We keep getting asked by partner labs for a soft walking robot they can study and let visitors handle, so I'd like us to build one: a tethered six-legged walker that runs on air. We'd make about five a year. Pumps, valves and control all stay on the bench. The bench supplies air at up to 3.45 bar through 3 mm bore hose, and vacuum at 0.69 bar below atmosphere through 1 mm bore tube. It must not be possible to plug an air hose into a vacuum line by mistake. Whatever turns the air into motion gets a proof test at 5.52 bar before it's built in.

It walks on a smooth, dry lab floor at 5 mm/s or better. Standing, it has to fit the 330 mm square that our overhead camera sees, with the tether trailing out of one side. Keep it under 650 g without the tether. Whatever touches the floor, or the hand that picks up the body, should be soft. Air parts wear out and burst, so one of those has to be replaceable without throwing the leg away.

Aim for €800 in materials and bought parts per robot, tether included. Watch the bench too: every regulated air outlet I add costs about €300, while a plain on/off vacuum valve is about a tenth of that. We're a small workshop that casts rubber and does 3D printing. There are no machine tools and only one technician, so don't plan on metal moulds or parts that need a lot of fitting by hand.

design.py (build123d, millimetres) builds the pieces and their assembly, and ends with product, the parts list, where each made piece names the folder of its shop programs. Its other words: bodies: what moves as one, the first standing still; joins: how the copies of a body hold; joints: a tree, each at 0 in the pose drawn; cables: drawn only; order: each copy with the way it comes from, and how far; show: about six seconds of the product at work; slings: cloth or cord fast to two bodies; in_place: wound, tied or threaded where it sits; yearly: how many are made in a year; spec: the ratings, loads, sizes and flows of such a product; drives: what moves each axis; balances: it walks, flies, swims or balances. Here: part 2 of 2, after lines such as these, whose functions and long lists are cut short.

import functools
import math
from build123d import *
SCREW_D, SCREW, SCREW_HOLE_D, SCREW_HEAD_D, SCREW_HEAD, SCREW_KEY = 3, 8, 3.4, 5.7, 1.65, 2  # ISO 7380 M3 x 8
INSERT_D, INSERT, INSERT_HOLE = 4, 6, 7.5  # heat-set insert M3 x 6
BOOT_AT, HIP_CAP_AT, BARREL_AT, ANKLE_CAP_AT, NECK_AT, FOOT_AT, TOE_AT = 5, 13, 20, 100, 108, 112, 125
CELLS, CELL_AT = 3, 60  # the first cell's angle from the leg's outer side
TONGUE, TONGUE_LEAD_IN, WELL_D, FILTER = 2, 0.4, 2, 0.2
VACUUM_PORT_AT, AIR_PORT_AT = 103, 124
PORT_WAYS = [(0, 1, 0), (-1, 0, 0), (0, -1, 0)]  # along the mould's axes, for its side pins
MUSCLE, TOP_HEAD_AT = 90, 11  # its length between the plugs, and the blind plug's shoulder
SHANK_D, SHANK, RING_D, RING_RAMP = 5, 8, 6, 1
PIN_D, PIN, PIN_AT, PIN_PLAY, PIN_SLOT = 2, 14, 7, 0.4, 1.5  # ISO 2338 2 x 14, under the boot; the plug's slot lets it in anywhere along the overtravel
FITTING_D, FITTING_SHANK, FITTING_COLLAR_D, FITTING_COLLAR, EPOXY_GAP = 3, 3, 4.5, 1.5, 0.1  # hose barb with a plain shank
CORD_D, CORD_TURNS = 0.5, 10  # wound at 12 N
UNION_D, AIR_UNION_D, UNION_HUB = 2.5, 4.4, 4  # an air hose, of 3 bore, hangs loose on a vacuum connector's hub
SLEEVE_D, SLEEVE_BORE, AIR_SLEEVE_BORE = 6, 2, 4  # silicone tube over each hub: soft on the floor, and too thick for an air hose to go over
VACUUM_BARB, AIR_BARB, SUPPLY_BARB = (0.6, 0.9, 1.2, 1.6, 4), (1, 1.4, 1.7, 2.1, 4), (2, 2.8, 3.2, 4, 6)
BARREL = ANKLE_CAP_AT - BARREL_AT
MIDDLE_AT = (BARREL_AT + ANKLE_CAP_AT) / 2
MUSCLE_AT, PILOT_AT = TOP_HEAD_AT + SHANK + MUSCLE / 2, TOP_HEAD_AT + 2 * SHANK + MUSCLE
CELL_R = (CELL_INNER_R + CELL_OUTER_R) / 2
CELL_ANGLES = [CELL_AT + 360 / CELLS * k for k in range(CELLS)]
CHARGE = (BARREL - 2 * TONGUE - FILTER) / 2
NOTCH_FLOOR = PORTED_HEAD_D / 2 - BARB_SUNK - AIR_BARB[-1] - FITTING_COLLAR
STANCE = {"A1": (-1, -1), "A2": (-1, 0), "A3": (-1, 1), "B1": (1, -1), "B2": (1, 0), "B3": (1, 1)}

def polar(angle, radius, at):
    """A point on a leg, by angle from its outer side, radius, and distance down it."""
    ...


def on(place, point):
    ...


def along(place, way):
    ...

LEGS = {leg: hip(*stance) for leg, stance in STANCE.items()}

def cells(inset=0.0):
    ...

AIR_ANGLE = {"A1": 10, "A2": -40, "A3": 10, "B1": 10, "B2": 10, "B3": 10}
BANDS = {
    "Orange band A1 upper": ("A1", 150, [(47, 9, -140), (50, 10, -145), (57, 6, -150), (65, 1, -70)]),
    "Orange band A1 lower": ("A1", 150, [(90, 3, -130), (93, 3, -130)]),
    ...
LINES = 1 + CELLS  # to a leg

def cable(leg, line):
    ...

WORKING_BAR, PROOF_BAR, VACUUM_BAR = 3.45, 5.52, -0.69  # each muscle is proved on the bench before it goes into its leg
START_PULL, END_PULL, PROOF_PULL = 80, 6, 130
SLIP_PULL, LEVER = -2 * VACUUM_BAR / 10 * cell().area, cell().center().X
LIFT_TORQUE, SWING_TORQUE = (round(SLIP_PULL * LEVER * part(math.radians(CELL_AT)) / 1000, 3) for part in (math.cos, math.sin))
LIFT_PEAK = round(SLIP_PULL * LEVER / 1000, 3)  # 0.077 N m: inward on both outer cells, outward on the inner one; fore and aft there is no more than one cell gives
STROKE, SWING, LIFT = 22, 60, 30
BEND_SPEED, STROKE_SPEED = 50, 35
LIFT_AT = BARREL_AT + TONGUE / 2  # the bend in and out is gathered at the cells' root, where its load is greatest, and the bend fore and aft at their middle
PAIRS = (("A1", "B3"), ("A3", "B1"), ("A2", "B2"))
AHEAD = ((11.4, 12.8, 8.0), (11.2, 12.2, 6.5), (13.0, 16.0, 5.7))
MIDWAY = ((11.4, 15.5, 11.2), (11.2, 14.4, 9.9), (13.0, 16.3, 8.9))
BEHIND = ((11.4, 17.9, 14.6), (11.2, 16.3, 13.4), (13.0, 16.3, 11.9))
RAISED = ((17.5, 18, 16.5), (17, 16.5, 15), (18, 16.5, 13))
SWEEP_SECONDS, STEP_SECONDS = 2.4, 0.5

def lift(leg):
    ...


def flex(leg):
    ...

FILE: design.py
def leg_entries(n, leg):
    """Bodies, joins, joints, drives and steps of the nth leg."""
    place, count = LEGS[leg], len(LEGS)
    collar, insert, screw, boot, cap, barrel, ankle, bladder, braid, blind, pin, ported, fitting, neck, foot = (f"{name}-{n}" for name in (
        "Hip collar", "Hip insert", "Hip screw", "Hip boot", "Hip cap", "Barrel", "Ankle cap", "Muscle bladder", "Muscle braid",
        "Blind plug", "Anchor pin", "Ported plug", "Barb fitting", "Ankle neck", "Foot"))
    top_binding, bottom_binding = f"Binding-{n}", f"Binding-{n + count}"
    low_beads, high_beads = f"Glass bead charge-{n}", f"Glass bead charge-{n + count}"
    filters = [f"Filter-{CELLS * (n - 1) + k + 1}" for k in range(CELLS)]
    bands = [f"{name}-1" for name in BANDS if BANDS[name][0] == leg]
    high_bands = [band for band in bands if "upper" in band]
    thigh, shank = f"thigh {leg}", f"shank {leg}"
    up, down, outward, airward = (along(place, way) for way in ((0, 0, 1), (0, 0, -1), (1, 0, 0), polar(AIR_ANGLE[leg], 1, 0)))
    bend = {"speed": BEND_SPEED, "with": flex(leg) + ".slide"}

    def put(copies, way, travel):
        return {"put": copies, "from": way, "travel": travel}

    return {
        "bodies": {thigh: [cap, barrel, bladder, braid, high_beads, *high_bands],
                   shank: [ankle, *filters, low_beads, ported, fitting, bottom_binding, neck, foot, *[band for band in bands if band not in high_bands]]},
        "joins": [*[[a, b, "glue"] for a, b in ((barrel, cap), (ankle, barrel), (fitting, ported))], [cap, collar, "overmould"], [ankle, neck, "overmould"],
                  *[[a, b, "press"] for a, b in ((insert, collar), ("Lower skin-1", collar), (boot, collar), (bladder, blind), (bladder, ported), (foot, neck), (foot, ported))],
                  [top_binding, braid, "tie"], [bottom_binding, braid, "tie"], [top_binding, blind, "tie"], [bottom_binding, ported, "tie"], *[[band, barrel, "tie"] for band in bands]],
        "joints": [{"name": lift(leg), "type": "hinge", "on": "body", "moves": thigh, "at": on(place, (0, 0, -LIFT_AT)), "axis": along(place, (0, -1, 0)), "range": [-LIFT, LIFT], "flexes": cap},
                   {"name": flex(leg), "type": "turn-slide", "on": thigh, "moves": shank, "at": on(place, (0, 0, -MIDDLE_AT)), "axis": up, "about": along(place, (STANCE[leg][0], 0, 0)),
                    "range": {"slide": [0, STROKE], "turn": [-SWING, SWING]}, "flexes": barrel}],
        "slings": [[braid, "body", shank], [bladder, "body", shank]],
        "drives": [{"joint": lift(leg), "by": [blind, cap], "rated": LIFT_TORQUE, "peak": LIFT_PEAK, **bend},
                   {"joint": flex(leg) + ".turn", "by": [barrel, ankle], "rated": SWING_TORQUE, "peak": SWING_TORQUE, **bend},
                   {"joint": flex(leg) + ".slide", "by": [barrel, ported], "with": flex(leg) + ".turn", "rated": END_PULL, "peak": START_PULL, "speed": STROKE_SPEED}],
        # The muscle is bound at both ends and proved on the bench
        "groups": [{"group": f"muscle {leg}", "steps": [
                       {"put": [ported]}, put([fitting], airward, 15), put([bladder], up, 25), put([braid], up, 130), {"put": [bottom_binding], "in_place": "wound"},
                       put([blind], up, 25), {"put": [top_binding], "in_place": "wound"}]},
                   {"group": f"hip {leg}", "steps": [{"put": [collar]}, put([insert], up, 10), put([cap], up, 40)]},
                   {"group": f"leg {leg}", "steps": [
                       {"put": [neck]}, put([ankle], down, 25), put(filters, up, 10), put([barrel], up, 10),
                       # The beads are poured in loose, and tapped down until each cell is full
                       put([low_beads], up, BARREL), put([high_beads], up, BARREL), put([f"@hip {leg}"], up, 10),
                       # A loop of cord, let down through the peg, draws the blind plug up to the pocket's roof; the pin goes in, and the cord is pulled out by one end
                       put([f"@muscle {leg}"], down, 140), put([pin], outward, 20), put([boot], up, 40),
                       # The foot goes on over the bare, sunk barb; only then is the air line pushed through its hole onto the barb, and tried for leaks
                       put([foot], down, 25),
                       *[{"put": [band], "in_place": "wound"} for band in bands]]}],
        "mounting": [put([f"@leg {leg}"], down, 35), put([screw], up, 25)],
        "loads": [{"in": ported, "bar": PROOF_BAR}, {"on": ported, "newtons": PROOF_PULL, "way": up}, {"on": blind, "newtons": PROOF_PULL, "way": down}],
        "flows": [{"of": "air", "bar": WORKING_BAR, "in": on(place, polar(AIR_ANGLE[leg], NOTCH_FLOOR + FITTING_COLLAR + AIR_BARB[-1] / 2, AIR_PORT_AT)), "out": on(place, (0, 0, -MUSCLE_AT)), "bore": 1},
                  *[{"of": "air", "bar": VACUUM_BAR, "in": on(place, polar(angle, CELL_R, ANKLE_CAP_AT - TONGUE / 2)),
                     "out": on(place, polar(angle, CELL_R, VACUUM_PORT_AT) + Vector(way) * CELL_R / 2), "bore": 1} for angle, way in zip(CELL_ANGLES, PORT_WAYS)]],
    }


def toe(shortenings):
    """Where three cell lengths put the centre of the foot, with the barrel evenly curved: outward, forward, and down the hip's axis."""
    outward, forward = (2 / CELLS / LEVER * sum(short * part(math.radians(angle)) for short, angle in zip(shortenings, CELL_ANGLES)) for part in (math.cos, math.sin))
    bend, length, stiff = math.hypot(outward, forward), BARREL - sum(shortenings) / CELLS, TOE_AT - ANKLE_CAP_AT
    aside = (length / bend * (1 - math.cos(bend)) + stiff * math.sin(bend)) / bend
    return aside * outward, aside * forward, BARREL_AT + length / bend * math.sin(bend) + stiff * math.cos(bend)


def move(legs, posture, seconds):
    """The joints' values that put each foot where its cells do."""
    values = {}
    for leg in legs:
        outward, forward, down = toe(posture[STANCE[leg][1] + 1])
        below = math.hypot(outward, down - LIFT_AT) - (MIDDLE_AT - LIFT_AT)
        values |= {lift(leg): round(math.degrees(math.atan2(outward, down - LIFT_AT)), 1), flex(leg) + ".turn": round(math.degrees(math.atan2(forward, below)), 1),
                   flex(leg) + ".slide": round(TOE_AT - MIDDLE_AT - math.hypot(forward, below), 1)}
    return {"move": values, "seconds": seconds}


def steps(pairs):
    return [move(pair, posture, STEP_SECONDS) for pair in pairs for posture in (RAISED, AHEAD)]


# Shore hardness: barrel 00-30; skins, band, caps and boot 30 A; foot 50 A
def cast(folder, colour):
    return {"folder": folder, "material": "silicone", "finish": f"{colour} rubber"}


def printed(folder, material, colour):
    return {"folder": folder, "material": material, "finish": f"{colour} plastic"}


ENTRIES = [leg_entries(n, leg) for n, leg in enumerate(LEGS, 1)]
CHARGE_GRAMS = round(cells().area * CHARGE * 1.445 / 1000, 1)


def gathered(key):
    return [item for entry in ENTRIES for item in entry[key]]


product = {
    "name": "Soft pneumatic six-legged walking robot with jamming legs",
    "yearly": 5,
    "pieces": {
        "Frame": printed("frame", "PA12", "white"),
        "Lower skin": cast("lower_skin", "#dcc76e"),
        "Upper skin": cast("upper_skin", "#e6d688"),
        "Seam band": cast("seam_band", "#e2dccb"),
        "Foam core": {"folder": "foam_core", "material": "foam", "finish": "#e8d060 foam"},
        "Hip collar": printed("hip_collar", "PA12", "#3f4a42"),
        "Hip boot": cast("hip_boot", "#b4b8bc"),
        "Hip cap": cast("hip_cap", "#9aa6b8"),
        "Barrel": cast("barrel", "#f5ece8"),
        "Ankle cap": cast("ankle_cap", "#e2e0e6"),
        "Ankle neck": printed("ankle_neck", "PA12", "#262b22"),
        "Foot": cast("foot", "#97a1ab"),
        "Filter": {"folder": "filter", "material": "fabric", "finish": "white fabric"},
        "Blind plug": printed("blind_plug", "resin", "#5b7fb5"),
        "Ported plug": printed("ported_plug", "resin", "#5b7fb5"),
        "Hip screw": {"bought": f"ISO7380 M{SCREW_D}x{SCREW}"},
        "Hip insert": {"bought": f"INSERT M{SCREW_D}x{INSERT}"},
        "Anchor pin": {"bought": f"ISO2338 {PIN_D}x{PIN}"},
        "Barb fitting": {"bought": f"miniature hose barb with a plain {FITTING_D} mm shank, for tube of 1.5 mm bore", "material": "brass C360", "finish": "brass", "grams": 0.45},
        "Glass bead charge": {"bought": f"loose soda-lime glass beads, 100 to 150 microns, {CHARGE_GRAMS} g", "material": "glass", "finish": "#f7f1ee glass", "grams": CHARGE_GRAMS},
        "Muscle bladder": {"bought": f"latex tube 4 x 5, {MUSCLE + 2 * SHANK} long", "material": "rubber NR", "finish": "#d8b860 rubber", "grams": 0.7},
        "Muscle braid": {"bought": f"braided polyester cable sleeving 6 mm, opening to 11, {MUSCLE + 2 * SHANK} long", "material": "fabric", "finish": "black fabric", "grams": 0.6},
        "Binding": {"bought": f"braided polyester cord {CORD_D} mm, 400 long", "material": "fabric", "finish": "#2f3a2a fabric", "grams": 0.1},
        **{name: {"bought": f"orange rubber band, wound {len(turns)} times", "material": "rubber NR", "finish": "#ff6a10 rubber", "grams": 0.15 * len(turns)} for name, (_, _, turns) in BANDS.items()},
        "Tether connector": {"bought": f"straight barbed connector for tube of 1 mm bore, with a hub of {UNION_D} mm, black nylon", "material": "PA6", "finish": "black plastic", "grams": 0.03},
        "Air connector": {"bought": "reducing barbed connector for tube of 1.5 and 3 mm bore, black nylon", "material": "PA6", "finish": "black plastic", "grams": 0.1},
        "Vacuum sleeve": {"bought": f"silicone tube {SLEEVE_BORE} x {SLEEVE_D}, {UNION_HUB} long", "material": "silicone", "finish": "#f1efea rubber", "grams": 0.12},
        "Air sleeve": {"bought": f"silicone tube {AIR_SLEEVE_BORE} x {SLEEVE_D}, {UNION_HUB} long", "material": "silicone", "finish": "#f1efea rubber", "grams": 0.07},
        "Air line tie": {"bought": f"braided polyester cord {CORD_D} mm, 100 long", "material": "fabric", "finish": "#2f3a2a fabric", "grams": 0.03},
    },
    "bodies": {"body": ["Frame-1"], **{name: copies for entry in ENTRIES for name, copies in entry["bodies"].items()}},
    "joins": [["Seam band-1", "Lower skin-1", "glue"], ["Upper skin-1", "Seam band-1", "glue"], *gathered("joins"),
              *[[f"Vacuum sleeve-{k + 1}", f"Tether connector-{k + 1}", "press"] for k in range(CELLS * len(LEGS))],
              *[[f"Air sleeve-{k + 1}", f"Air connector-{k + 1}", "press"] for k in range(len(LEGS))],
              *[[f"Air line tie-{k + 1}", f"Air connector-{k + 1}", "tie"] for k in range(len(LEGS))]],
    "joints": gathered("joints"),
    "slings": gathered("slings"),
    "drives": gathered("drives"),
    "balances": True,
    # Supplies, both on the bench: air at 3.45 bar (relief at 4) and vacuum at -0.69 bar. Nothing electric is on board.
    # Line 0 of each leg: a proportional regulator, 0 to 3.45 bar, to the muscle's barb, polyurethane tube 1.5 x 2.5. The pressure sets the stroke.
    # Lines 1 to 3: a 3/2 valve of the vacuum manifold to each cell's port, silicone tube 1 x 2. The bands and the ankle loops keep the tether's drag off the ports.
    # The bench's stop button drops all six regulators and eighteen valves, which vents muscles and cells
    "cables": [cable(leg, line) for leg in LEGS for line in range(LINES)],
    "order": [*gathered("groups"), {"put": ["Frame-1"]}, {"put": ["Lower skin-1"], "from": [0, 0, -1], "travel": 40}, *gathered("mounting"),
              *[{"put": [copy], "from": [0, 0, 1], "travel": 45} for copy in ("Foam core-1", "Seam band-1", "Upper skin-1")],
              {"put": [f"Tether connector-{k + 1}" for k in range(CELLS * len(LEGS))] + [f"Air connector-{k + 1}" for k in range(len(LEGS))], "from": [1, 0, 0], "travel": 20},
              {"put": [f"Vacuum sleeve-{k + 1}" for k in range(CELLS * len(LEGS))] + [f"Air sleeve-{k + 1}" for k in range(len(LEGS))], "from": [1, 0, 0], "travel": 10},
              {"put": [f"Air line tie-{k + 1}" for k in range(len(LEGS))], "in_place": "wound"}],
    # From straight legs the middle pair steps first; then comes one whole stride
    "show": [*steps(reversed(PAIRS)), *[move(LEGS, posture, SWEEP_SECONDS / 2) | {"steady": True} for posture in (MIDWAY, BEHIND)], *steps(PAIRS)],
    "spec": {"grams": 550,
             "flows": gathered("flows"),
             "loads": gathered("loads")},
}
